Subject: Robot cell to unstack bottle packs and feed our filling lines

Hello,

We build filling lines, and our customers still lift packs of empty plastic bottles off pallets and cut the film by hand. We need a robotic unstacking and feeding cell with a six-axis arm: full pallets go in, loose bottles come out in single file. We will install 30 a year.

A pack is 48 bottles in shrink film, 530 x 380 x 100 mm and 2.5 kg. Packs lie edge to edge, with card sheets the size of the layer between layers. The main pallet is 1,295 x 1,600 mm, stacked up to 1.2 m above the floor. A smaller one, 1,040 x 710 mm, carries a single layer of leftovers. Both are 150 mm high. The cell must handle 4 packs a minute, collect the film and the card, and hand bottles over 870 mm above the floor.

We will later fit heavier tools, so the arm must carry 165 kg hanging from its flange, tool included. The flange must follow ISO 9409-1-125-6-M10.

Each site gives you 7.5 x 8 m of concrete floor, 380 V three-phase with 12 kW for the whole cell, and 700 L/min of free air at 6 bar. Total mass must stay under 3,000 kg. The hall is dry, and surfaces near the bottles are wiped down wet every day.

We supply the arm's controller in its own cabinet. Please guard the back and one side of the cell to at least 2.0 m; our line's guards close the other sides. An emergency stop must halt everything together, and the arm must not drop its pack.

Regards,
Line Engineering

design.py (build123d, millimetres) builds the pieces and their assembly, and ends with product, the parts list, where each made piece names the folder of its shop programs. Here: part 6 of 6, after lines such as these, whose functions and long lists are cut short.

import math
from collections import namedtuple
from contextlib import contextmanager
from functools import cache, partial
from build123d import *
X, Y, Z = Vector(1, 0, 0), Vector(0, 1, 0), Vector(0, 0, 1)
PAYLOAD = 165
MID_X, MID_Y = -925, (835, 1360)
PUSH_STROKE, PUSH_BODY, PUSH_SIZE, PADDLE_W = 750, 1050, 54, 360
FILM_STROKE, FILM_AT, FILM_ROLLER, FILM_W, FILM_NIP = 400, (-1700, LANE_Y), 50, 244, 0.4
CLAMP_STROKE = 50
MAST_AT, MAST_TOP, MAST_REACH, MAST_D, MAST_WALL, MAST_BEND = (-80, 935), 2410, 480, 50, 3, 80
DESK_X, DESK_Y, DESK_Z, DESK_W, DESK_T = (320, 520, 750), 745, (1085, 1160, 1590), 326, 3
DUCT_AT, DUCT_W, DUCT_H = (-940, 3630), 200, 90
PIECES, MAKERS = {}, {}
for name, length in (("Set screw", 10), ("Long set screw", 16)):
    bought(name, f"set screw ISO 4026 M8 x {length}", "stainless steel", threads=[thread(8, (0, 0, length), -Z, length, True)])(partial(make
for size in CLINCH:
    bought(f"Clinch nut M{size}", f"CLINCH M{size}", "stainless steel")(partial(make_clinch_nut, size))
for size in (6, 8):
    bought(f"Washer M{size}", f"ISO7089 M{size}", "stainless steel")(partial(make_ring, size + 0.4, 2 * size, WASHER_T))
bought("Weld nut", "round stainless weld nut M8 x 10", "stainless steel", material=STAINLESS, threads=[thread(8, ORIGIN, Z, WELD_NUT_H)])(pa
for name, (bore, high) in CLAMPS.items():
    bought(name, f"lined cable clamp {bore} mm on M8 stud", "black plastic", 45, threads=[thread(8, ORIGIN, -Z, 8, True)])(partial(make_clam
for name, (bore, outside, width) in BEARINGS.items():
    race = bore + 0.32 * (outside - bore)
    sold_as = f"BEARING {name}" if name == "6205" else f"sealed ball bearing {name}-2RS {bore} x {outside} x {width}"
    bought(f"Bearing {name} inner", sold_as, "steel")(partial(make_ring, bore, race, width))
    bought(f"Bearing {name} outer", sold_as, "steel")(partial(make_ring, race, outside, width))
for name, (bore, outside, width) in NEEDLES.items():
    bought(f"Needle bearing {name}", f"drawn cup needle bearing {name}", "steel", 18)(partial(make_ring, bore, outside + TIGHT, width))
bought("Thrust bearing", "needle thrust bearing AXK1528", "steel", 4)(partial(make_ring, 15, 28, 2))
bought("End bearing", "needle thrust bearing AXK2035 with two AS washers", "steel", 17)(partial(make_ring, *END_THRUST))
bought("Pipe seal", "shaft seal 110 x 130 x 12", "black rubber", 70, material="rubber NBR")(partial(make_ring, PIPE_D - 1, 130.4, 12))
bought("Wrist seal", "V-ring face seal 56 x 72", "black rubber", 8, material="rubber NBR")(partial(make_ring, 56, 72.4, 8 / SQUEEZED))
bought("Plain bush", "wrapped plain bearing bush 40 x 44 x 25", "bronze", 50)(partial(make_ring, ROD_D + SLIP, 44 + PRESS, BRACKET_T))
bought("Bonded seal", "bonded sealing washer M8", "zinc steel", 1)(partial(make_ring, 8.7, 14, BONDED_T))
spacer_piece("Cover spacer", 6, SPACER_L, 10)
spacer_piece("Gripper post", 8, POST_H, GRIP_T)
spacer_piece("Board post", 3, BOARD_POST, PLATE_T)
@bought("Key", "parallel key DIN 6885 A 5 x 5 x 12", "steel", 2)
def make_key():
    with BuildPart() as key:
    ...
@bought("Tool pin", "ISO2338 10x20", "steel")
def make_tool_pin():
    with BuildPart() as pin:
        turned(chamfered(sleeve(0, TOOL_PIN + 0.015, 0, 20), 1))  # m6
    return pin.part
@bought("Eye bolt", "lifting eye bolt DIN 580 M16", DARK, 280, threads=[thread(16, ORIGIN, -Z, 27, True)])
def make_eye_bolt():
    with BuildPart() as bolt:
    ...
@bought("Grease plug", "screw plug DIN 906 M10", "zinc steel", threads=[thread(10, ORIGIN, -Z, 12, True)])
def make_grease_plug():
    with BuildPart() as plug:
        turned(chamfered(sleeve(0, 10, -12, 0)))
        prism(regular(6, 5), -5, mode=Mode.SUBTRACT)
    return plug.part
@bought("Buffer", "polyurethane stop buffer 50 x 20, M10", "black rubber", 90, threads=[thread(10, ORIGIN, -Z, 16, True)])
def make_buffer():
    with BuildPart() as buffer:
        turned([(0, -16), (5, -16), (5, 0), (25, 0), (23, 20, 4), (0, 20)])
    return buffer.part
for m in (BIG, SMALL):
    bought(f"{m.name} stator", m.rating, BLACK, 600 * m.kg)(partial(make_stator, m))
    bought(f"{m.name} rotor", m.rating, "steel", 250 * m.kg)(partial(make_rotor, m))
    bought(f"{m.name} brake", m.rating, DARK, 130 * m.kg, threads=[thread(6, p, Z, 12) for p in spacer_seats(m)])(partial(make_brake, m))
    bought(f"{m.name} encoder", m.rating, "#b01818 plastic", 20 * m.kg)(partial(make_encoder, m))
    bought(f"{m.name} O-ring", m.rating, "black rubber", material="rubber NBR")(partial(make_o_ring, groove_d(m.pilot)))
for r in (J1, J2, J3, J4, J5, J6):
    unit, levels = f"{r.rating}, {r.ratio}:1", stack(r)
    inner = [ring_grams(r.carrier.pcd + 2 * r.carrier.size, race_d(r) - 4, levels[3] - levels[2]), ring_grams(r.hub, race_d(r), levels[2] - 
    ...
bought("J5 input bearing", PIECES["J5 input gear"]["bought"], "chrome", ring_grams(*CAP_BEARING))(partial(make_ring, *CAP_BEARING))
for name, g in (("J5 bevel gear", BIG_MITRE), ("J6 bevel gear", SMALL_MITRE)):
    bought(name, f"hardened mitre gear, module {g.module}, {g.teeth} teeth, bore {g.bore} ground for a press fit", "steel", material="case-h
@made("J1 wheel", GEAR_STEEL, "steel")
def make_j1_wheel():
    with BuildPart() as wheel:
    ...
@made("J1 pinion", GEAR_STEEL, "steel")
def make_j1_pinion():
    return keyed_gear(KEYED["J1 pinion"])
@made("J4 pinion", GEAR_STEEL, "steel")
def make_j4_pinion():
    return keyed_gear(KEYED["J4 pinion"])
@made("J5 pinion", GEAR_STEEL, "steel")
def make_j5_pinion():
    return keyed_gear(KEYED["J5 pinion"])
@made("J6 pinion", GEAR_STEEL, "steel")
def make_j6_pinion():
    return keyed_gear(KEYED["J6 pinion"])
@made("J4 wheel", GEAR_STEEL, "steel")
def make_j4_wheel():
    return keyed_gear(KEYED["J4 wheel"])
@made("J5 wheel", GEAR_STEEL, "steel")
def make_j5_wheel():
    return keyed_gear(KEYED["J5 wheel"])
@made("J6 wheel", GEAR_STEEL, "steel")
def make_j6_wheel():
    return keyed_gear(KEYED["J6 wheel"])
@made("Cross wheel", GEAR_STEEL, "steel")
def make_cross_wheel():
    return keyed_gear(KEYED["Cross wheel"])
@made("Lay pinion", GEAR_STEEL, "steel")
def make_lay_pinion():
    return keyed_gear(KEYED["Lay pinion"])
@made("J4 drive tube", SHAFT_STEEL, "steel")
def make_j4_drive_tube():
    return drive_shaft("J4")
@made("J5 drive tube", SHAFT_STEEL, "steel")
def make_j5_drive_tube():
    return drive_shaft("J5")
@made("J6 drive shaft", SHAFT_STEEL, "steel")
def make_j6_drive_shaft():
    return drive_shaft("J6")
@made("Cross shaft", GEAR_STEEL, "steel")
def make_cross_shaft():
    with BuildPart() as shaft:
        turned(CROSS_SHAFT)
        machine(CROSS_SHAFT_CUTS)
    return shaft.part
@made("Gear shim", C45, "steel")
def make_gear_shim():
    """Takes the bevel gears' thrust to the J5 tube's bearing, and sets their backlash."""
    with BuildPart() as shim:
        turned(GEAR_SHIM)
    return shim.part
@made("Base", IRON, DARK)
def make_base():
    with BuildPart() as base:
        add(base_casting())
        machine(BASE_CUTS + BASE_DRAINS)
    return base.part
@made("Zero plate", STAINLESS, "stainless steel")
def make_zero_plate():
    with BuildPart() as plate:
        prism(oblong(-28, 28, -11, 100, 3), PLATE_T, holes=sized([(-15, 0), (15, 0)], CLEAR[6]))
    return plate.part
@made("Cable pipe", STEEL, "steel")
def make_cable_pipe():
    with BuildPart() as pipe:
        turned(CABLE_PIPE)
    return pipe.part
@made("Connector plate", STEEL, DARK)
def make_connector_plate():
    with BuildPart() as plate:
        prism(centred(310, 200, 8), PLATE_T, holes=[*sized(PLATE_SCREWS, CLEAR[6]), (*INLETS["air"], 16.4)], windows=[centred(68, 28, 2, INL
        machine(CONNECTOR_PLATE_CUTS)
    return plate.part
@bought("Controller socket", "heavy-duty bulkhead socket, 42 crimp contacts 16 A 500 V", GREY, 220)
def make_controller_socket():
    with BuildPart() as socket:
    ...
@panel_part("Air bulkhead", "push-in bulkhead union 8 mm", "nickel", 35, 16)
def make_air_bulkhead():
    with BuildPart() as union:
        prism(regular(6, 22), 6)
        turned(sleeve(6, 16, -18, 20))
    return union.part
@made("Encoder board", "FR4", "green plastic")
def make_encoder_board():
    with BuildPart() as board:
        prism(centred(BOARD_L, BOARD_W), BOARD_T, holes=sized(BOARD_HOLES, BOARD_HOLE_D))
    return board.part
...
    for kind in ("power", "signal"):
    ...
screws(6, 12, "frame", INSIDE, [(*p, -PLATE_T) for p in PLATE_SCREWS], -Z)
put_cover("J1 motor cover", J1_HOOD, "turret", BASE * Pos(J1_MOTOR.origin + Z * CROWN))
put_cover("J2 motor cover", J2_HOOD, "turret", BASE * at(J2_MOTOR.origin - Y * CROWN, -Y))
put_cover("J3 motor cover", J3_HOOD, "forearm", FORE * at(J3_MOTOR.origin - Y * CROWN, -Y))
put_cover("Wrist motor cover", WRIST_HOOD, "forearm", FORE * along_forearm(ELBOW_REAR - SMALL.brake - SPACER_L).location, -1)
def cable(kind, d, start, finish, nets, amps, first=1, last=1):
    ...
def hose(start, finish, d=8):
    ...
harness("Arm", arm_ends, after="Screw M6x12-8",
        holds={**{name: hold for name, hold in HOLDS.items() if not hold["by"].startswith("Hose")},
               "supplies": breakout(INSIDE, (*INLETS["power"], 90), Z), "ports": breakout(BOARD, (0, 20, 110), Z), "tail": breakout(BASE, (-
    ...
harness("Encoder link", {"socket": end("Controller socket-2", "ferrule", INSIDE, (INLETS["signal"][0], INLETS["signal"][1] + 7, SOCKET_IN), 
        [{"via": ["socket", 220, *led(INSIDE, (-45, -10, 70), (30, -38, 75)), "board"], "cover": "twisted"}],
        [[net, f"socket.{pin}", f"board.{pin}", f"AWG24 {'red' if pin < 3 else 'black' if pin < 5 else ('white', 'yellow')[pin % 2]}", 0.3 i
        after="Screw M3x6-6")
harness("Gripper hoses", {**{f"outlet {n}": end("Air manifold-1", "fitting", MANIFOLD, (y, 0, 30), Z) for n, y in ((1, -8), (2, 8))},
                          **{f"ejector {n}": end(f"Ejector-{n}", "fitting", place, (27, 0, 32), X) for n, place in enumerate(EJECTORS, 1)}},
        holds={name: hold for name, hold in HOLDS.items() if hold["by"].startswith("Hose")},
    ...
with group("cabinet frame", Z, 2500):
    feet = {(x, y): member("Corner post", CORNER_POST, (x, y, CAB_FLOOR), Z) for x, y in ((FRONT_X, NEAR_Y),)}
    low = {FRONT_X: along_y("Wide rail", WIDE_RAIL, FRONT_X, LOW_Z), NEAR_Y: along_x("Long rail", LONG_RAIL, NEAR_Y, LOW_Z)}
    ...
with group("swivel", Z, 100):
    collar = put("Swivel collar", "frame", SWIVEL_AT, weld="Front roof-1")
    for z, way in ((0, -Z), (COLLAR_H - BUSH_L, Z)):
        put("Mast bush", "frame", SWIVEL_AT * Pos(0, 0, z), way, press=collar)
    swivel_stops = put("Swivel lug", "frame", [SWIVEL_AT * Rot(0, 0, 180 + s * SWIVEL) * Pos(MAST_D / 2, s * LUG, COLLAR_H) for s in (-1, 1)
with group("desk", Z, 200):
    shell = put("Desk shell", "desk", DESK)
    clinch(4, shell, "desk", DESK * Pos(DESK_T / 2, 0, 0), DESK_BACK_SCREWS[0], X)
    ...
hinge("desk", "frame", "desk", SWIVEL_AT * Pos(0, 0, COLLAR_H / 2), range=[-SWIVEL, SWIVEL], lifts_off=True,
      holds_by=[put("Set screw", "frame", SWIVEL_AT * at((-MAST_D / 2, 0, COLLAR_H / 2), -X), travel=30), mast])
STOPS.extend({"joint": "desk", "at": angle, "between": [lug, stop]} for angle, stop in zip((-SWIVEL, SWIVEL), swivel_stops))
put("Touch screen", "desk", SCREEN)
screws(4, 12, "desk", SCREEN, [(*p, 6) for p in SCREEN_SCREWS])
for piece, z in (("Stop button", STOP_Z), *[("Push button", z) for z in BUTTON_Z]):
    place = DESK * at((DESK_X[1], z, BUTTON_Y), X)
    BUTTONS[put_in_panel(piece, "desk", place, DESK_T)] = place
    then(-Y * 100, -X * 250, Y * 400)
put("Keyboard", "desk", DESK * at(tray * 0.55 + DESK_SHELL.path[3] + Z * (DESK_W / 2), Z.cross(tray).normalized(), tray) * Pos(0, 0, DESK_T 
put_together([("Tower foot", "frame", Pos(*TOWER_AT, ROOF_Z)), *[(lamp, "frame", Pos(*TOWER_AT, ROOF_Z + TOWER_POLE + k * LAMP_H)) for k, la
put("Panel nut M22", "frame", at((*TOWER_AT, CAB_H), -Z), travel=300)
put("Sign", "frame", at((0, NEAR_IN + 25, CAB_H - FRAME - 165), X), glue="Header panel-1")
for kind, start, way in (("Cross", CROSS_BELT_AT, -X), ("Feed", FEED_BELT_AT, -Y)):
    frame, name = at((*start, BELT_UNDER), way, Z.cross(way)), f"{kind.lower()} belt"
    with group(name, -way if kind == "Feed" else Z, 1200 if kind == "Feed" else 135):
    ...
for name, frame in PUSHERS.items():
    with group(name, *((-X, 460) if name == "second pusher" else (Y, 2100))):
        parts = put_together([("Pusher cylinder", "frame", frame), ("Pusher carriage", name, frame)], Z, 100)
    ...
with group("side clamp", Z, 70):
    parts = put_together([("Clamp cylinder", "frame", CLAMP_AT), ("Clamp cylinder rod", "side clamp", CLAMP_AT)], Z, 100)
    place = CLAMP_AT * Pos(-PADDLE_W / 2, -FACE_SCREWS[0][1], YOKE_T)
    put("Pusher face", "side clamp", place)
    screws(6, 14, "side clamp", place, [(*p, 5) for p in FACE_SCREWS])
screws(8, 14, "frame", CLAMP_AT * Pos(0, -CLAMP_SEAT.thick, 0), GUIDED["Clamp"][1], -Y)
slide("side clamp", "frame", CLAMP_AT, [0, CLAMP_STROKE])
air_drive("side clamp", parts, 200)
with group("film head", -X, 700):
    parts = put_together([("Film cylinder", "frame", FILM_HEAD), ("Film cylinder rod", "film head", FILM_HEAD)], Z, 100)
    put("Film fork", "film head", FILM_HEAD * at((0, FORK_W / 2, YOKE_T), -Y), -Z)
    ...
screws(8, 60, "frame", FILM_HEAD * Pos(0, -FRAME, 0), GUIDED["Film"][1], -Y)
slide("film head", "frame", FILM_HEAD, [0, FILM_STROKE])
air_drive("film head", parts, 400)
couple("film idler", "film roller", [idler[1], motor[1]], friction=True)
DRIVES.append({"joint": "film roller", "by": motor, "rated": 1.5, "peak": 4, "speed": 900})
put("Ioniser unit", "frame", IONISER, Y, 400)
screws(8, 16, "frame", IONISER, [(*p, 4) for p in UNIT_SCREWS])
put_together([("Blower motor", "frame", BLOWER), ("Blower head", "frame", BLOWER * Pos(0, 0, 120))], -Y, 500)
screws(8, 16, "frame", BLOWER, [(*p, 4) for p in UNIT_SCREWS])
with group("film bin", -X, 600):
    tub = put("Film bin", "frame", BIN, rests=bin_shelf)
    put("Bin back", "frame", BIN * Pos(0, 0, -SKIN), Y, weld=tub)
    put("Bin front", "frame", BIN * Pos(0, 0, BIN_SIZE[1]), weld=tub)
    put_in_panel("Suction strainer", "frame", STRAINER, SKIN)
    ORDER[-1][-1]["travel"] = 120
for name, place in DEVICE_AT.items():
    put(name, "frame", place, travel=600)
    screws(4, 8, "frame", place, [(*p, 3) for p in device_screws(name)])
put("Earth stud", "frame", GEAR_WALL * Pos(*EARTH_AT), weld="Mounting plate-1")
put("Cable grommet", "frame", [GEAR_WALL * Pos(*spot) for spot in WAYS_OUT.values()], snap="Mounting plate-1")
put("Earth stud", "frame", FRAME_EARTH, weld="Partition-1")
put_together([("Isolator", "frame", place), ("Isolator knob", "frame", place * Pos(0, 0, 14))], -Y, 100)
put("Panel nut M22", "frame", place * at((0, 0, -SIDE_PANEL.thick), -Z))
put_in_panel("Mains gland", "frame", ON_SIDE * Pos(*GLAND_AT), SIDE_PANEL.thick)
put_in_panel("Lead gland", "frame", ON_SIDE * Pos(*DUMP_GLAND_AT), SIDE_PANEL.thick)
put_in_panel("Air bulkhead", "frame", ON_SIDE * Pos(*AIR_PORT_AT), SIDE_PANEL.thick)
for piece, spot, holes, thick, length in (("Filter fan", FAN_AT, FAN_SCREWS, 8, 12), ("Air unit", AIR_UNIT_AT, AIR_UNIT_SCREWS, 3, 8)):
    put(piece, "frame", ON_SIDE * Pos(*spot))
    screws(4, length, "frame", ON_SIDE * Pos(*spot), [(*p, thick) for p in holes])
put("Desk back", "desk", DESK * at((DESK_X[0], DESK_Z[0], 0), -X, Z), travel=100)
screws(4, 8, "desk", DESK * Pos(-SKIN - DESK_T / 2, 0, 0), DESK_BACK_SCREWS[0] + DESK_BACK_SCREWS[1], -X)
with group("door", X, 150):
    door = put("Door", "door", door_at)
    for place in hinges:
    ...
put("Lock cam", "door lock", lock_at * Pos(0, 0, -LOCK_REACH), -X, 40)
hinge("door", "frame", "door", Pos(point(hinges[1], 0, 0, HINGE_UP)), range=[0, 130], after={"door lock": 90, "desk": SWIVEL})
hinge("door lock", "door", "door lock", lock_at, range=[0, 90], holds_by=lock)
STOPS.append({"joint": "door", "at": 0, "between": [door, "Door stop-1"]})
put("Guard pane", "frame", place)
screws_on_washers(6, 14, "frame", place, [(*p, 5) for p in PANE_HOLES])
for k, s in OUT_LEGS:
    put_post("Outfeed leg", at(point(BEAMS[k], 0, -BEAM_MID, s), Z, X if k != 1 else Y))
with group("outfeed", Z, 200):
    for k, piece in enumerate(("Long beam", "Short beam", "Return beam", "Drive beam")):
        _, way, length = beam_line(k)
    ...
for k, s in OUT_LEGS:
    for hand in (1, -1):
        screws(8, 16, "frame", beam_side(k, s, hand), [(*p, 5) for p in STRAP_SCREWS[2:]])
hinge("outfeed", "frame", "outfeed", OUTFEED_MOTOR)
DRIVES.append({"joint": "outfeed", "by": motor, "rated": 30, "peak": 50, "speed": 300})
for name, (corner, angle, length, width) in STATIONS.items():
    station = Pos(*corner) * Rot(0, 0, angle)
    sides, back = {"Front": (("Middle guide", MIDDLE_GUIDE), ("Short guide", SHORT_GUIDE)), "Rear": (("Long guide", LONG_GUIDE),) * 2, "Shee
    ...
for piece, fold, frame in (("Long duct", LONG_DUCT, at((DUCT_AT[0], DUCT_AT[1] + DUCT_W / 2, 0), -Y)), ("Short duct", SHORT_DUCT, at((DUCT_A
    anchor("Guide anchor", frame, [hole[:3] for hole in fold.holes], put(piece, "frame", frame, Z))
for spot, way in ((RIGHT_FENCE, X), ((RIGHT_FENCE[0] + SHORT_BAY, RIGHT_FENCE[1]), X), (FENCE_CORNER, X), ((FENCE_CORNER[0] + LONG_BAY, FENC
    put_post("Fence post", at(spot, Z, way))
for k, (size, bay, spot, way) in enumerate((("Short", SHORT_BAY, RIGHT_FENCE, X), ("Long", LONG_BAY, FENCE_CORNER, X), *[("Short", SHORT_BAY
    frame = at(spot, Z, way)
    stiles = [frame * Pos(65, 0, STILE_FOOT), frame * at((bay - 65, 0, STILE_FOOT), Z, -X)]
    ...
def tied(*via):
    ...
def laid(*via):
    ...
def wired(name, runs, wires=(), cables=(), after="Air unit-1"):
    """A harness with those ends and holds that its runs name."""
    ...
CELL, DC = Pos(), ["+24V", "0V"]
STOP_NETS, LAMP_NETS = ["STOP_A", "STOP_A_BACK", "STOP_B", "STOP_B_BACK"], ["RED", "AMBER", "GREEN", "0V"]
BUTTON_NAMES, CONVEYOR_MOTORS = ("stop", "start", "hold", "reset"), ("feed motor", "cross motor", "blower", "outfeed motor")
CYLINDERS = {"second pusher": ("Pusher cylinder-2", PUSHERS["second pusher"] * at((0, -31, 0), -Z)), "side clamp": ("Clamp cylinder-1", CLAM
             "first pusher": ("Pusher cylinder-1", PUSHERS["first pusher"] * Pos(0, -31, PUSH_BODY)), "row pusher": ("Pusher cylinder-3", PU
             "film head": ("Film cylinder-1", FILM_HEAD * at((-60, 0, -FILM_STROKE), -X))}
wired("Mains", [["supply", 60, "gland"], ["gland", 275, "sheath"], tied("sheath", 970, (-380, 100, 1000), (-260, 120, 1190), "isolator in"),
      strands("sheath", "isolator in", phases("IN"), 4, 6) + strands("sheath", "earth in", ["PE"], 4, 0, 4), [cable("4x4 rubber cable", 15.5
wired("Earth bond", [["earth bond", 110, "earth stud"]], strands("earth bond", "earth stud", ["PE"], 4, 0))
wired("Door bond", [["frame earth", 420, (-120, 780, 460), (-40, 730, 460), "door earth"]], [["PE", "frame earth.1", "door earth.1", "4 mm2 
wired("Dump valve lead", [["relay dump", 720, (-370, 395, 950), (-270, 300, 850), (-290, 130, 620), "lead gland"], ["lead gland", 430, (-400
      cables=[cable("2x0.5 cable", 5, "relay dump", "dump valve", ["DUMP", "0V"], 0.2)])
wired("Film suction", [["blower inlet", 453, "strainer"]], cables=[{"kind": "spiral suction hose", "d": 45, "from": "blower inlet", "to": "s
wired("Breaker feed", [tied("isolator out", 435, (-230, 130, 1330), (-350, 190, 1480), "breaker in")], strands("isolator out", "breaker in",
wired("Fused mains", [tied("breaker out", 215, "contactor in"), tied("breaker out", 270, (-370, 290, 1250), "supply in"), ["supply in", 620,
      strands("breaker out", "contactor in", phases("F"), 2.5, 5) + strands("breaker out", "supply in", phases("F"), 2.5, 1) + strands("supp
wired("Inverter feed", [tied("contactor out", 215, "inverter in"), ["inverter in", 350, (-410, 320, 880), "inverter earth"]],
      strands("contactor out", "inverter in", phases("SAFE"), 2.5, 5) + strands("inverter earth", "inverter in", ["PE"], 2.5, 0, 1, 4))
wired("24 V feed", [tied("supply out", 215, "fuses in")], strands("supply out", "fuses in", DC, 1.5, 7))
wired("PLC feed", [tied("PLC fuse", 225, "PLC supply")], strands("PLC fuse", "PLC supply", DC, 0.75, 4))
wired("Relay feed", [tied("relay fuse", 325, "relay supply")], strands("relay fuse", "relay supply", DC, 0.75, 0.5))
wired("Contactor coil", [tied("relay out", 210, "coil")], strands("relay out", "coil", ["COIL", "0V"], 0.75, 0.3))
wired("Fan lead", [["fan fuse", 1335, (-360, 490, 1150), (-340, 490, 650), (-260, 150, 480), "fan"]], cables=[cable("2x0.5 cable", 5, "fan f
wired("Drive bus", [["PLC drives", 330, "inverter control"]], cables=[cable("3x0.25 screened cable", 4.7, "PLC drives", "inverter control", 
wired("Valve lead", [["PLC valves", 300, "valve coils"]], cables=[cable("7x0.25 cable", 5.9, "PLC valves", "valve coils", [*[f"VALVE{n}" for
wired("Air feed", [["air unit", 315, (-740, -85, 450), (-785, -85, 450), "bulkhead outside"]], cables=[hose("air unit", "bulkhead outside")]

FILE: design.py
wired("Arm air", [["air branch", 1240, (-642, -38, 130), (-645, 60, 55), "hose 1"], ["hose 1", 1195, "hose 2"], ["hose 2", 1400, "hose 3"], ["hose 3", 940, (-860, 3560, 45), (-800, 3590, 40), "hose 4"],
                  ["hose 4", 1165, (-60, 3560, 40), (-30, 3300, 6), (150, 3120, 6), (440, 3060, 80), "hose 5"], ["hose 5", 790, (380, 3040, 330), (200, 2850, 400), (200, 2690, 440), "arm air"]],
      cables=[hose("air branch", "arm air")], after=None)
wired("Valve air", [["bulkhead inside", 1065, (-720, 400, 450), (-500, 612, 448), (-410, 612, 448), (-380, 560, 520), "valve air"]], cables=[hose("bulkhead inside", "valve air")])
wired("Cylinders",
      [*[[f"{name} valve", 150, "valves"] for name in CYLINDERS], tied("PLC cylinders", 520, (-340, 640, 760), (-345, 635, 620), "valves"),
       tied("valves", 1025, (-405, 636, 467), (-470, 636, 467), (-500, 700, 700), (-500, 760, 1100), "gantry 1"), tied("gantry 1", 482, "gantry 2"), tied("gantry 2", 452, "gantry 3"),
       tied("gantry 3", 900, (-1630, 880, 1400), (-1640, 860, 1850), "roof"),
       tied("gantry 1", 640, (-690, 720, 1180), (-470, 490, 1080), "second pusher"), ["gantry 1", 650, (-690, 720, 1200), (-470, 490, 1050), "second pusher sensor"],
       tied("gantry 1", 495, (-720, 740, 1130), (-680, 630, 960), "side clamp"), ["gantry 1", 440, (-710, 750, 1130), (-675, 650, 970), "side clamp sensor"],
       tied("gantry 2", 380, (-1160, 740, 1160), (-1180, 660, 1060), "first pusher"), ["gantry 2", 400, (-1150, 740, 1150), (-1170, 660, 1030), "first pusher sensor"],
       tied("gantry 3", 590, (-1700, 960, 1170), (-1780, 1170, 1070), "row pusher"), ["gantry 3", 570, (-1700, 950, 1190), (-1780, 1160, 1090), "row pusher sensor"],
       tied("roof", 285, "film head"), ["roof", 280, "film head sensor"], ["roof", 1100, (-1690, 700, 1600), (-1720, 710, 1330), (-1725, 610, 1290), "film roller"]],
      cables=[*[hose(f"{name} valve", name, 6) for name in CYLINDERS for _ in "AB"], cable("3x0.5 robot cable", 5.3, "PLC cylinders", "film roller", ["ROLLER", "0V", "ROLLER_BACK"], 1.3, 16),
              *[cable("3x0.14 cable", 3.2, "PLC cylinders", f"{name} sensor", [*DC, f"HOME{k + 1}"], 0.05, 3 * k + 1) for k, name in enumerate(CYLINDERS)]])
wired("Desk",
      [["screen fuse", 340, "partition"], ["relay in", 745, (-290, 520, 1280), "partition"], ["PLC lamps", 620, (-330, 690, 1330), "partition"], tied("PLC buttons", 610, (-335, 720, 1330), "partition"),
       ["PLC screen", 585, (-370, 760, 1330), "partition"], ["partition", 375, (-200, 770, 1850), "tower"],
       tied("partition", 2555, (-295, 760, 1900), (-280, 810, 1955), (-230, 880, 1910), (-135, 925, 1880), *[(MAST_AT[0] + x, MAST_AT[1], z) for x, z in ((0, 2020), (0, 2330), (80, MAST_TOP), (400, MAST_TOP), (MAST_REACH, 2330), (MAST_REACH, DESK_Z[2]))], "desk"),
       ["desk", 345, (370, 950, 1290), "screen supply"], ["desk", 310, (360, 950, 1320), "screen port"], ["desk", 355, (380, 1000, 1330), (400, 990, 1440), "stop"],
       ["desk", 185, (400, 1020, 1360), "start"], ["desk", 135, "hold"], ["desk", 175, "reset"]],
      cables=[cable("2x0.5 cable", 5, "screen fuse", "screen supply", DC, 0.9), {"kind": "Cat6", "d": 6, "from": "PLC screen", "to": "screen port"},
              cable("4x0.5 cable", 5.8, "relay in", "stop", STOP_NETS, 0.05), cable("4x0.25 cable", 4.4, "PLC lamps", "tower", LAMP_NETS, 0.1),
              *[cable("2x0.25 cable", 3.8, source, name, ["+24V", name.upper()], 0.02, pin) for source, name, pin in (("PLC buttons", "start", 1), ("PLC buttons", "hold", 3), ("relay in", "reset", 5))]])
wired("Conveyor motors",
      [*[[f"{name} output", length, "outputs"] for name, length in zip(CONVEYOR_MOTORS, (118, 99, 99, 118))], tied("outputs", 825, (-400, 250, 465), (-500, 270, 460), (-570, 650, 480), "shelf 1"),
       tied("shelf 1", 995, (-860, 790, 560), (-950, 1100, 640), (-990, 1400, 660), "bearer 1"), ["bearer 1", 430, (-1160, 1440, 760), (-1080, 1430, 815), "feed motor"],
       ["bearer 1", 157, "bearer 2"], ["bearer 2", 245, (-1345, 1410, 770), "cross motor"], tied("shelf 1", 302, "shelf 2"), ["shelf 2", 775, (-1110, 650, 530), (-1160, 300, 570), "blower"],
       ["shelf 2", 853, "shelf 3"], ["shelf 3", 1465, (-2030, 750, 485), (-2085, 600, 510), (-2130, 130, 700), (-2170, -110, 740), (-2300, -135, 775), "beam 1"], ["beam 1", 352, "beam 2"],
       ["beam 2", 785, (-2960, -220, 770), (-2960, -550, 770), "beam 3"], ["beam 3", 461, "beam 4"], ["beam 4", 605, (-2230, -645, 780), (-2090, -665, 760), (-1970, -830, 765), "beam 5"],
       ["beam 5", 290, (-1990, -1020, 720), "outfeed motor"]],
      cables=[cable("4x0.75 screened cable", 6.9, f"{name} output", name, [*[f"M{n}_{phase}" for phase in "UVW"], "PE"], 1.2) for n, name in enumerate(CONVEYOR_MOTORS, 1)], after=None)
wired("Field",
      [tied("PLC field", 180, "field"), ["PLC robot", 145, "field"], ["robot stop", 475, (-320, 560, 960), (-320, 720, 980), "field"], laid("field", 0, (-340, 770, 50), (-500, MID_Y[1], 65), "low rail"),
       ["low rail", 645, (-760, 1450, 110), (-520, 1540, 200), "ioniser"],
       laid("low rail", 0, (-900, 1550, 12), (DUCT_AT[0], 2100, 8), (DUCT_AT[0], 3000, 8), "duct"),
       laid("duct", 0, (DUCT_AT[0] + DUCT_W / 2, DUCT_AT[1] - 20, 40), (-500, DUCT_AT[1], 10), "duct mouth"),
       ["duct", 525, "controller stop"], ["duct", 525, "controller port"], laid("duct mouth", 0, (-30, 3520, 6), (30, 3260, 6), (400, 3180, 6), (1500, 3180, 6), "guide"),
       ["guide", 310, (1770, 3130, 20), (1730, 3090, 60), "pallet 2"], laid("guide", 0, (1740, 3120, 4), (1545, 2850, 4), (1200, 2700, 4), (1200, 2380, 4), (1525, 2380, 4), (1478, 1835, 4), (1590, 1825, 4), (1630, 1820, 68), "pallet 1")],
      cables=[cable("2x0.5 cable", 5, "PLC field", "ioniser", ["IONISER", "0V"], 1.7, 7), cable("4x0.5 cable", 5.8, "robot stop", "controller stop", [f"ARM_{net}" for net in STOP_NETS], 0.05),
              {"kind": "Cat6", "d": 6, "from": "PLC robot", "to": "controller port"}, *[cable("grey 3x0.25 cable", 4.2, "PLC field", f"pallet {n}", [*DC, f"PALLET{n}"], 0.05, 3 * n - 2) for n in (1, 2)]], after=None)


# ================================================================ one cycle: a pack goes from the pallet to the feed belt, while the cabinet unwraps those before it
def pose(j1, j2, j3, j4, j6):
    """J5 keeps the gripper level while J4 is at 0."""
    return {"J1": j1, "J2": j2, "J3": j3, "J4": j4, "J5": j2 - j3, "J6": j6}


SHOW = [{"move": pose(38, 17, -22, 0, 43) | {"cross belt": 230}, "seconds": 0.8},
        {"move": pose(38, 44, -22, 0, 43) | {"cross belt": 400}, "seconds": 0.6},
        {"move": pose(38, 0, 25, 20, 43) | {"first pusher": PUSH_STROKE, "film head": FILM_STROKE}, "seconds": 1.25},
        {"move": pose(-170, 0, 25, -20, -162) | {"first pusher": 0, "film head": 0, "film roller": 1440}, "seconds": 2.3},
        {"move": pose(-163, 40, 3, 0, -163) | {"row pusher": PUSH_STROKE, "outfeed": 330, "outfeed idler": -330}, "seconds": 1.25},
        {"move": pose(-170, 0, 25, 0, -163) | {"row pusher": 0, "feed belt": 310, "side clamp": CLAMP_STROKE, "outfeed": 660, "outfeed idler": -660}, "seconds": 1.25},
        {"move": pose(-60, 0, 25, 0, -60) | {"second pusher": PUSH_STROKE, "feed belt": 620, "side clamp": 0}, "seconds": 1.25},
        {"move": pose(0, 0, 0, 0, 0) | {"second pusher": 0, "feed belt": 930}, "seconds": 1.25}]

if __name__ == "__main__":
    assembly = Compound(children=[
        *copies("Rear foot"),  # Rear foot
        *copies("Pedestal leg"),  # Pedestal leg
        *copies("Foot gusset"),  # Foot gusset
        *copies("Pedestal anchor"),  # Pedestal anchor
        *copies("Front foot"),  # Front foot
        *copies("Pedestal beam"),  # Pedestal beam
        *copies("Knee gusset"),  # Knee gusset
        *copies("Pedestal tie"),  # Pedestal tie
        *copies("Pedestal top"),  # Pedestal top
        *copies("Base"),  # Base
        *copies("Trunk clamp"),  # Trunk clamp
        *copies("Screw M20x55"),  # Screw M20x55
        *copies("Eye bolt"),  # Eye bolt
        *copies("Cable pipe"),  # Cable pipe
        *copies("J1 reducer case"),  # J1 reducer case
        *copies("J1 reducer carrier"),  # J1 reducer carrier
        *copies("J1 cycloid discs"),  # J1 cycloid discs
        *copies("J1 input gear"),  # J1 input gear
        *copies("J1 lip seal"),  # J1 lip seal
        *copies("J1 main bearing"),  # J1 main bearing
        *copies("J1 O-ring"),  # J1 O-ring
        *copies("Screw M16x130"),  # Screw M16x130
        *copies("J1 wheel"),  # J1 wheel
        *copies("Screw M8x35"),  # Screw M8x35
        *copies("Turret"),  # Turret
        *copies("Screw M16x80"),  # Screw M16x80
        *copies("Pipe seal"),  # Pipe seal
        *copies("Zero plate"),  # Zero plate
        *copies("Screw M6x12"),  # Screw M6x12
        *copies("Main motor stator"),  # Main motor stator
        *copies("Main motor rotor"),  # Main motor rotor
        *copies("Main motor brake"),  # Main motor brake
        *copies("Main motor encoder"),  # Main motor encoder
        *copies("Main motor O-ring"),  # Main motor O-ring
        *copies("J1 pinion"),  # J1 pinion
        *copies("Screw M12x40"),  # Screw M12x40
        *copies("Buffer"),  # Buffer
        *copies("Harness mast"),  # Harness mast
        *copies("Screw M8x20"),  # Screw M8x20
        *copies("Harness rail"),  # Harness rail
        *copies("Harness clamp"),  # Harness clamp
        *copies("J2 reducer case"),  # J2 reducer case
        *copies("J2 reducer carrier"),  # J2 reducer carrier
        *copies("J2 cycloid discs"),  # J2 cycloid discs
        *copies("J2 input gear"),  # J2 input gear
        *copies("J2 lip seal"),  # J2 lip seal
        *copies("J2 main bearing"),  # J2 main bearing
        *copies("J2 O-ring"),  # J2 O-ring
        *copies("Screw M12x60"),  # Screw M12x60
        *copies("Grease plug"),  # Grease plug
        *copies("Upper arm"),  # Upper arm
        *copies("Core plug"),  # Core plug
        *copies("Lever stud"),  # Lever stud
        *copies("Balancer drum"),  # Balancer drum
        *copies("Front lid"),  # Front lid
        *copies("Trunnion"),  # Trunnion
        *copies("Plain bush"),  # Plain bush
        *copies("Balancer spring"),  # Balancer spring
        *copies("Inner spring"),  # Inner spring
        *copies("Balancer rod"),  # Balancer rod
        *copies("Spring piston"),  # Spring piston
        *copies("Screw M20x50"),  # Screw M20x50
        *copies("Rod end"),  # Rod end
        *copies("Rear lid"),  # Rear lid
        *copies("Screw M6x20"),  # Screw M6x20
        *copies("Stud cap"),  # Stud cap
        *copies("Screw M16x100"),  # Screw M16x100
        *copies("Screw M16x60"),  # Screw M16x60
        *copies("Balancer bracket"),  # Balancer bracket
        *copies("Screw M16x50"),  # Screw M16x50
        *copies("Trunnion cap"),  # Trunnion cap
        *copies("Screw M10x20"),  # Screw M10x20
        *copies("Elbow housing"),  # Elbow housing
        *copies("J3 reducer case"),  # J3 reducer case
        *copies("J3 reducer carrier"),  # J3 reducer carrier
        *copies("J3 cycloid discs"),  # J3 cycloid discs
        *copies("J3 input gear"),  # J3 input gear
        *copies("J3 lip seal"),  # J3 lip seal
        *copies("J3 main bearing"),  # J3 main bearing
        *copies("J3 O-ring"),  # J3 O-ring
        *copies("Screw M12x80"),  # Screw M12x80
        *copies("Screw M10x10"),  # Screw M10x10
        *copies("Forearm"),  # Forearm
        *copies("J4 reducer case"),  # J4 reducer case
        *copies("J4 reducer carrier"),  # J4 reducer carrier
        *copies("J4 cycloid discs"),  # J4 cycloid discs
        *copies("J4 input gear"),  # J4 input gear
        *copies("J4 lip seal"),  # J4 lip seal
        *copies("J4 main bearing"),  # J4 main bearing
        *copies("J4 O-ring"),  # J4 O-ring
        *copies("Screw M8x80"),  # Screw M8x80
        *copies("Bearing ring"),  # Bearing ring
        *copies("J4 drive tube"),  # J4 drive tube
        *copies("Key"),  # Key
        *copies("Needle bearing HK3012"),  # Needle bearing HK3012
        *copies("Bearing 6010 inner"),  # Bearing 6010 inner
        *copies("Bearing 6010 outer"),  # Bearing 6010 outer
        *copies("J4 wheel"),  # J4 wheel
        *copies("Wrist adapter"),  # Wrist adapter
        *copies("Screw M10x35"),  # Screw M10x35
        *copies("Bearing sleeve"),  # Bearing sleeve
        *copies("Bearing 6006 inner"),  # Bearing 6006 inner
        *copies("Bearing 6006 outer"),  # Bearing 6006 outer
        *copies("J5 drive tube"),  # J5 drive tube
        *copies("Needle bearing HK1512"),  # Needle bearing HK1512
        *copies("Gear shim"),  # Gear shim
        *copies("J5 wheel"),  # J5 wheel
        *copies("J5 bevel gear"),  # J5 bevel gear
        *copies("J6 drive shaft"),  # J6 drive shaft
        *copies("Thrust bearing"),  # Thrust bearing
        *copies("J6 wheel"),  # J6 wheel
        *copies("J6 bevel gear"),  # J6 bevel gear
        *copies("Screw M12x45"),  # Screw M12x45
        *copies("Wrist motor stator"),  # Wrist motor stator
        *copies("Wrist motor rotor"),  # Wrist motor rotor
        *copies("Wrist motor brake"),  # Wrist motor brake
        *copies("Wrist motor encoder"),  # Wrist motor encoder
        *copies("Wrist motor O-ring"),  # Wrist motor O-ring
        *copies("J4 pinion"),  # J4 pinion
        *copies("J5 pinion"),  # J5 pinion
        *copies("J6 pinion"),  # J6 pinion
        *copies("Wrist body"),  # Wrist body
        *copies("Wrist seal"),  # Wrist seal
        *copies("Wrist housing"),  # Wrist housing
        *copies("J5 reducer case"),  # J5 reducer case
        *copies("J5 reducer carrier"),  # J5 reducer carrier
        *copies("J5 cycloid discs"),  # J5 cycloid discs
        *copies("J5 input gear"),  # J5 input gear
        *copies("J5 lip seal"),  # J5 lip seal
        *copies("J5 main bearing"),  # J5 main bearing
        *copies("J5 O-ring"),  # J5 O-ring
        *copies("J5 input bearing"),  # J5 input bearing
        *copies("Screw M10x80"),  # Screw M10x80
        *copies("Reducer cap"),  # Reducer cap
        *copies("Screw M8x45"),  # Screw M8x45
        *copies("Cross shaft"),  # Cross shaft
        *copies("Bearing 6205 inner"),  # Bearing 6205 inner
        *copies("Bearing 6205 outer"),  # Bearing 6205 outer
        *copies("Cross wheel"),  # Cross wheel
        *copies("End bearing"),  # End bearing
        *copies("Lay pinion"),  # Lay pinion
        *copies("J6 reducer case"),  # J6 reducer case
        *copies("J6 reducer carrier"),  # J6 reducer carrier
        *copies("J6 cycloid discs"),  # J6 cycloid discs
        *copies("J6 input gear"),  # J6 input gear
        *copies("J6 lip seal"),  # J6 lip seal
        *copies("J6 main bearing"),  # J6 main bearing
        *copies("J6 O-ring"),  # J6 O-ring
        *copies("Screw M6x55"),  # Screw M6x55
        *copies("Cover gasket"),  # Cover gasket
        *copies("Gear cover"),  # Gear cover
        *copies("Tool flange"),  # Tool flange
        *copies("Screw M8x25"),  # Screw M8x25
        *copies("Tool pin"),  # Tool pin
        *copies("Gripper hub"),  # Gripper hub
        *copies("Screw M10x30"),  # Screw M10x30
        *copies("Gripper plate"),  # Gripper plate
        *copies("Hose clamp"),  # Hose clamp
        *copies("Gripper post"),  # Gripper post
        *copies("Vacuum chamber"),  # Vacuum chamber
        *copies("Port plug"),  # Port plug
        *copies("Ejector"),  # Ejector
        *copies("Bonded seal"),  # Bonded seal
        *copies("Chamber gasket"),  # Chamber gasket
        *copies("Suction plate"),  # Suction plate
        *copies("Screw M5x12"),  # Screw M5x12
        *copies("Suction foam"),  # Suction foam
        *copies("Loop bracket"),  # Loop bracket
        *copies("Air manifold"),  # Air manifold
        *copies("Screw M5x25"),  # Screw M5x25
        *copies("User bracket"),  # User bracket
        *copies("Screw M8x16"),  # Screw M8x16
        *copies("User socket"),  # User socket
        *copies("Panel nut M20"),  # Panel nut M20
        *copies("Connector plate"),  # Connector plate
        *copies("Controller socket"),  # Controller socket
        *copies("Screw M4x10"),  # Screw M4x10
        *copies("Air bulkhead"),  # Air bulkhead
        *copies("Panel nut M16"),  # Panel nut M16
        *copies("Board post"),  # Board post
        *copies("Encoder board"),  # Encoder board
        *copies("Screw M3x6"),  # Screw M3x6
        *copies("Cover spacer"),  # Cover spacer
        *copies("J1 motor cover"),  # J1 motor cover
        *copies("Screw M6x16"),  # Screw M6x16
        *copies("J2 motor cover"),  # J2 motor cover
        *copies("J3 motor cover"),  # J3 motor cover
        *copies("Wrist motor cover"),  # Wrist motor cover
        *copies("Corner post"),  # Corner post
        *copies("Wide rail"),  # Wide rail
        *copies("Long rail"),  # Long rail
        *copies("Foot pad"),  # Foot pad
        *copies("Mid post"),  # Mid post
        *copies("Floor shelf"),  # Floor shelf
        *copies("Weld nut"),  # Weld nut
        *copies("Side rail"),  # Side rail
        *copies("Blower shelf"),  # Blower shelf
        *copies("Sill"),  # Sill
        *copies("Cross bearer"),  # Cross bearer
        *copies("Crush sleeve"),  # Crush sleeve
        *copies("Feed bearer"),  # Feed bearer
        *copies("Stop gate"),  # Stop gate
        *copies("Clamp seat"),  # Clamp seat
        *copies("Deck"),  # Deck
        *copies("Blade holder"),  # Blade holder
        *copies("Film blade"),  # Film blade
        *copies("Screw M4x6"),  # Screw M4x6
        *copies("Deck fence"),  # Deck fence
        *copies("Gantry tie"),  # Gantry tie
        *copies("Pusher beam"),  # Pusher beam
        *copies("Mounting plate"),  # Mounting plate
        *copies("Clinch nut M4"),  # Clinch nut M4
        *copies("Partition"),  # Partition
        *copies("Film post"),  # Film post
        *copies("Lead clamp"),  # Lead clamp
        *copies("Door stop"),  # Door stop
        *copies("Side panel"),  # Side panel
        *copies("Skirt panel"),  # Skirt panel
        *copies("Sill panel"),  # Sill panel
        *copies("Header panel"),  # Header panel
        *copies("Pane tab"),  # Pane tab
        *copies("Front roof"),  # Front roof
        *copies("Rear roof"),  # Rear roof
        *copies("Foot nut"),  # Foot nut
        *copies("Levelling foot"),  # Levelling foot
        *copies("Swivel collar"),  # Swivel collar
        *copies("Mast bush"),  # Mast bush
        *copies("Swivel lug"),  # Swivel lug
        *copies("Desk shell"),  # Desk shell
        *copies("Desk floor"),  # Desk floor
        *copies("Desk cheek"),  # Desk cheek
        *copies("Mast collar"),  # Mast collar
        *copies("Screen mast"),  # Screen mast
        *copies("Set screw"),  # Set screw
        *copies("Touch screen"),  # Touch screen
        *copies("Screw M4x12"),  # Screw M4x12
        *copies("Stop button"),  # Stop button
        *copies("Panel nut M22"),  # Panel nut M22
        *copies("Push button"),  # Push button
        *copies("Keyboard"),  # Keyboard
        *copies("Tower foot"),  # Tower foot
        *copies("Green lamp"),  # Green lamp
        *copies("Amber lamp"),  # Amber lamp
        *copies("Red lamp"),  # Red lamp
        *copies("Tower cap"),  # Tower cap
        *copies("Sign"),  # Sign
        *copies("Cross belt side"),  # Cross belt side
        *copies("Cross belt bed"),  # Cross belt bed
        *copies("Clinch nut M6"),  # Clinch nut M6
        *copies("Take-up lug"),  # Take-up lug
        *copies("Belt roller axle"),  # Belt roller axle
        *copies("Belt roller shell"),  # Belt roller shell
        *copies("Drum motor axle"),  # Drum motor axle
        *copies("Drum motor shell"),  # Drum motor shell
        *copies("Screw M6x35"),  # Screw M6x35
        *copies("Cross belt"),  # Cross belt
        *copies("Belt guide"),  # Belt guide
        *copies("Washer M6"),  # Washer M6
        *copies("Screw M8x65"),  # Screw M8x65
        *copies("Feed belt side"),  # Feed belt side
        *copies("Feed belt bed"),  # Feed belt bed
        *copies("Feed belt"),  # Feed belt
        *copies("Pusher cylinder"),  # Pusher cylinder
        *copies("Pusher carriage"),  # Pusher carriage
        *copies("Paddle"),  # Paddle
        *copies("Screw M8x14"),  # Screw M8x14
        *copies("Pusher face"),  # Pusher face
        *copies("Screw M6x14"),  # Screw M6x14
        *copies("Screw M8x60"),  # Screw M8x60
        *copies("Clamp cylinder"),  # Clamp cylinder
        *copies("Clamp cylinder rod"),  # Clamp cylinder rod
        *copies("Film cylinder"),  # Film cylinder
        *copies("Film cylinder rod"),  # Film cylinder rod
        *copies("Film fork"),  # Film fork
        *copies("Film motor roller axle"),  # Film motor roller axle
        *copies("Film motor roller shell"),  # Film motor roller shell
        *copies("Film roller axle"),  # Film roller axle

        *copies("Film roller shell"),  # Film roller shell
        *copies("Ioniser unit"),  # Ioniser unit
        *copies("Blower motor"),  # Blower motor
        *copies("Blower head"),  # Blower head
        *copies("Film bin"),  # Film bin
        *copies("Bin back"),  # Bin back
        *copies("Bin front"),  # Bin front
        *copies("Suction strainer"),  # Suction strainer
        *copies("Panel nut M40"),  # Panel nut M40
        *copies("Breaker"),  # Breaker
        *copies("Screw M4x8"),  # Screw M4x8
        *copies("Contactor"),  # Contactor
        *copies("Inverter"),  # Inverter
        *copies("Power supply"),  # Power supply
        *copies("Safety relay"),  # Safety relay
        *copies("PLC"),  # PLC
        *copies("Valve island"),  # Valve island
        *copies("Earth bar"),  # Earth bar
        *copies("Fuse block"),  # Fuse block
        *copies("Earth stud"),  # Earth stud
        *copies("Cable grommet"),  # Cable grommet
        *copies("Isolator"),  # Isolator
        *copies("Isolator knob"),  # Isolator knob
        *copies("Mains gland"),  # Mains gland
        *copies("Lead gland"),  # Lead gland
        *copies("Panel nut M12"),  # Panel nut M12
        *copies("Filter fan"),  # Filter fan
        *copies("Air unit"),  # Air unit
        *copies("Desk back"),  # Desk back
        *copies("Door"),  # Door
        *copies("Door hinge"),  # Door hinge
        *copies("Door hinge leaf"),  # Door hinge leaf
        *copies("Door lock"),  # Door lock
        *copies("Lock spindle"),  # Lock spindle
        *copies("Lock cam"),  # Lock cam
        *copies("Guard pane"),  # Guard pane
        *copies("Floor shoe"),  # Floor shoe
        *copies("Shoe anchor"),  # Shoe anchor
        *copies("Outfeed leg"),  # Outfeed leg
        *copies("Long beam"),  # Long beam
        *copies("Wheel bend"),  # Wheel bend
        *copies("Short beam"),  # Short beam
        *copies("Return beam"),  # Return beam
        *copies("Drive beam"),  # Drive beam
        *copies("Idler plate"),  # Idler plate
        *copies("Drive plate"),  # Drive plate
        *copies("Chain idler axle"),  # Chain idler axle
        *copies("Chain idler shell"),  # Chain idler shell
        *copies("Outfeed gearmotor"),  # Outfeed gearmotor
        *copies("Outfeed gearmotor shaft"),  # Outfeed gearmotor shaft
        *copies("Chain wheel"),  # Chain wheel
        *copies("Long set screw"),  # Long set screw
        *copies("Outfeed chain"),  # Outfeed chain
        *copies("Leg strap"),  # Leg strap
        *copies("Outfeed guide"),  # Outfeed guide
        *copies("Washer M8"),  # Washer M8
        *copies("Left guide rail"),  # Left guide rail
        *copies("Rail clip"),  # Rail clip
        *copies("Rail clip knob"),  # Rail clip knob
        *copies("Right guide rail"),  # Right guide rail
        *copies("Middle guide"),  # Middle guide
        *copies("Guide rib"),  # Guide rib
        *copies("Guide anchor"),  # Guide anchor
        *copies("Pallet sensor"),  # Pallet sensor
        *copies("Short guide"),  # Short guide
        *copies("Front pallet"),  # Front pallet
        *copies("Long guide"),  # Long guide
        *copies("Rear pallet"),  # Rear pallet
        *copies("Bottle pack"),  # Bottle pack
        *copies("Folded sheet"),  # Folded sheet
        *copies("Separator sheet"),  # Separator sheet
        *copies("Sheet pallet"),  # Sheet pallet
        *copies("Sheet post"),  # Sheet post
        *copies("Sheet stack"),  # Sheet stack
        *copies("Long duct"),  # Long duct
        *copies("Short duct"),  # Short duct
        *copies("Fence post"),  # Fence post
        *copies("End stile"),  # End stile
        *copies("Short fence rail"),  # Short fence rail
        *copies("Screw M8x55"),  # Screw M8x55
        *copies("Short mesh"),  # Short mesh
        *copies("Mid stile"),  # Mid stile
        *copies("Screw M6x50"),  # Screw M6x50
        *copies("Long fence rail"),  # Long fence rail
        *copies("Long mesh"),  # Long mesh
    ])

    product = {
        "name": "Robotic unstacking and feeding cell with six-axis robot arm",
        "yearly": 30,
        "pieces": {name: PIECES[name] for name in PLACES},
        "bodies": BODIES,
        "joins": JOINS,
        "joints": JOINTS,
        "stops": STOPS,
        "loops": [{"between": ["balancer rod", "upper arm"], "at": ROD_EYE, "axis": Y}],
        "couples": COUPLES,
        "springs": [{"copy": spring, "from": ["balancer rod", point(DRUM, 0, 0, ROD_FOOT)], "to": ["balancer", point(DRUM, 0, 0, ROD_FOOT + SPRING_FITTED)]} for spring in SPRINGS],
        "drives": DRIVES,
        "tools": [{"on": "Tool flange-1", "at": TOOL.position, "payload_kg": PAYLOAD}],
        "harnesses": HARNESSES,
        "order": ORDER[0],
        "show": SHOW,
        "stands": False,
        "mounted": MOUNTED,
        "spec": {"grams": 2_600_000, "volts": 380, "watts": 12000},
    }
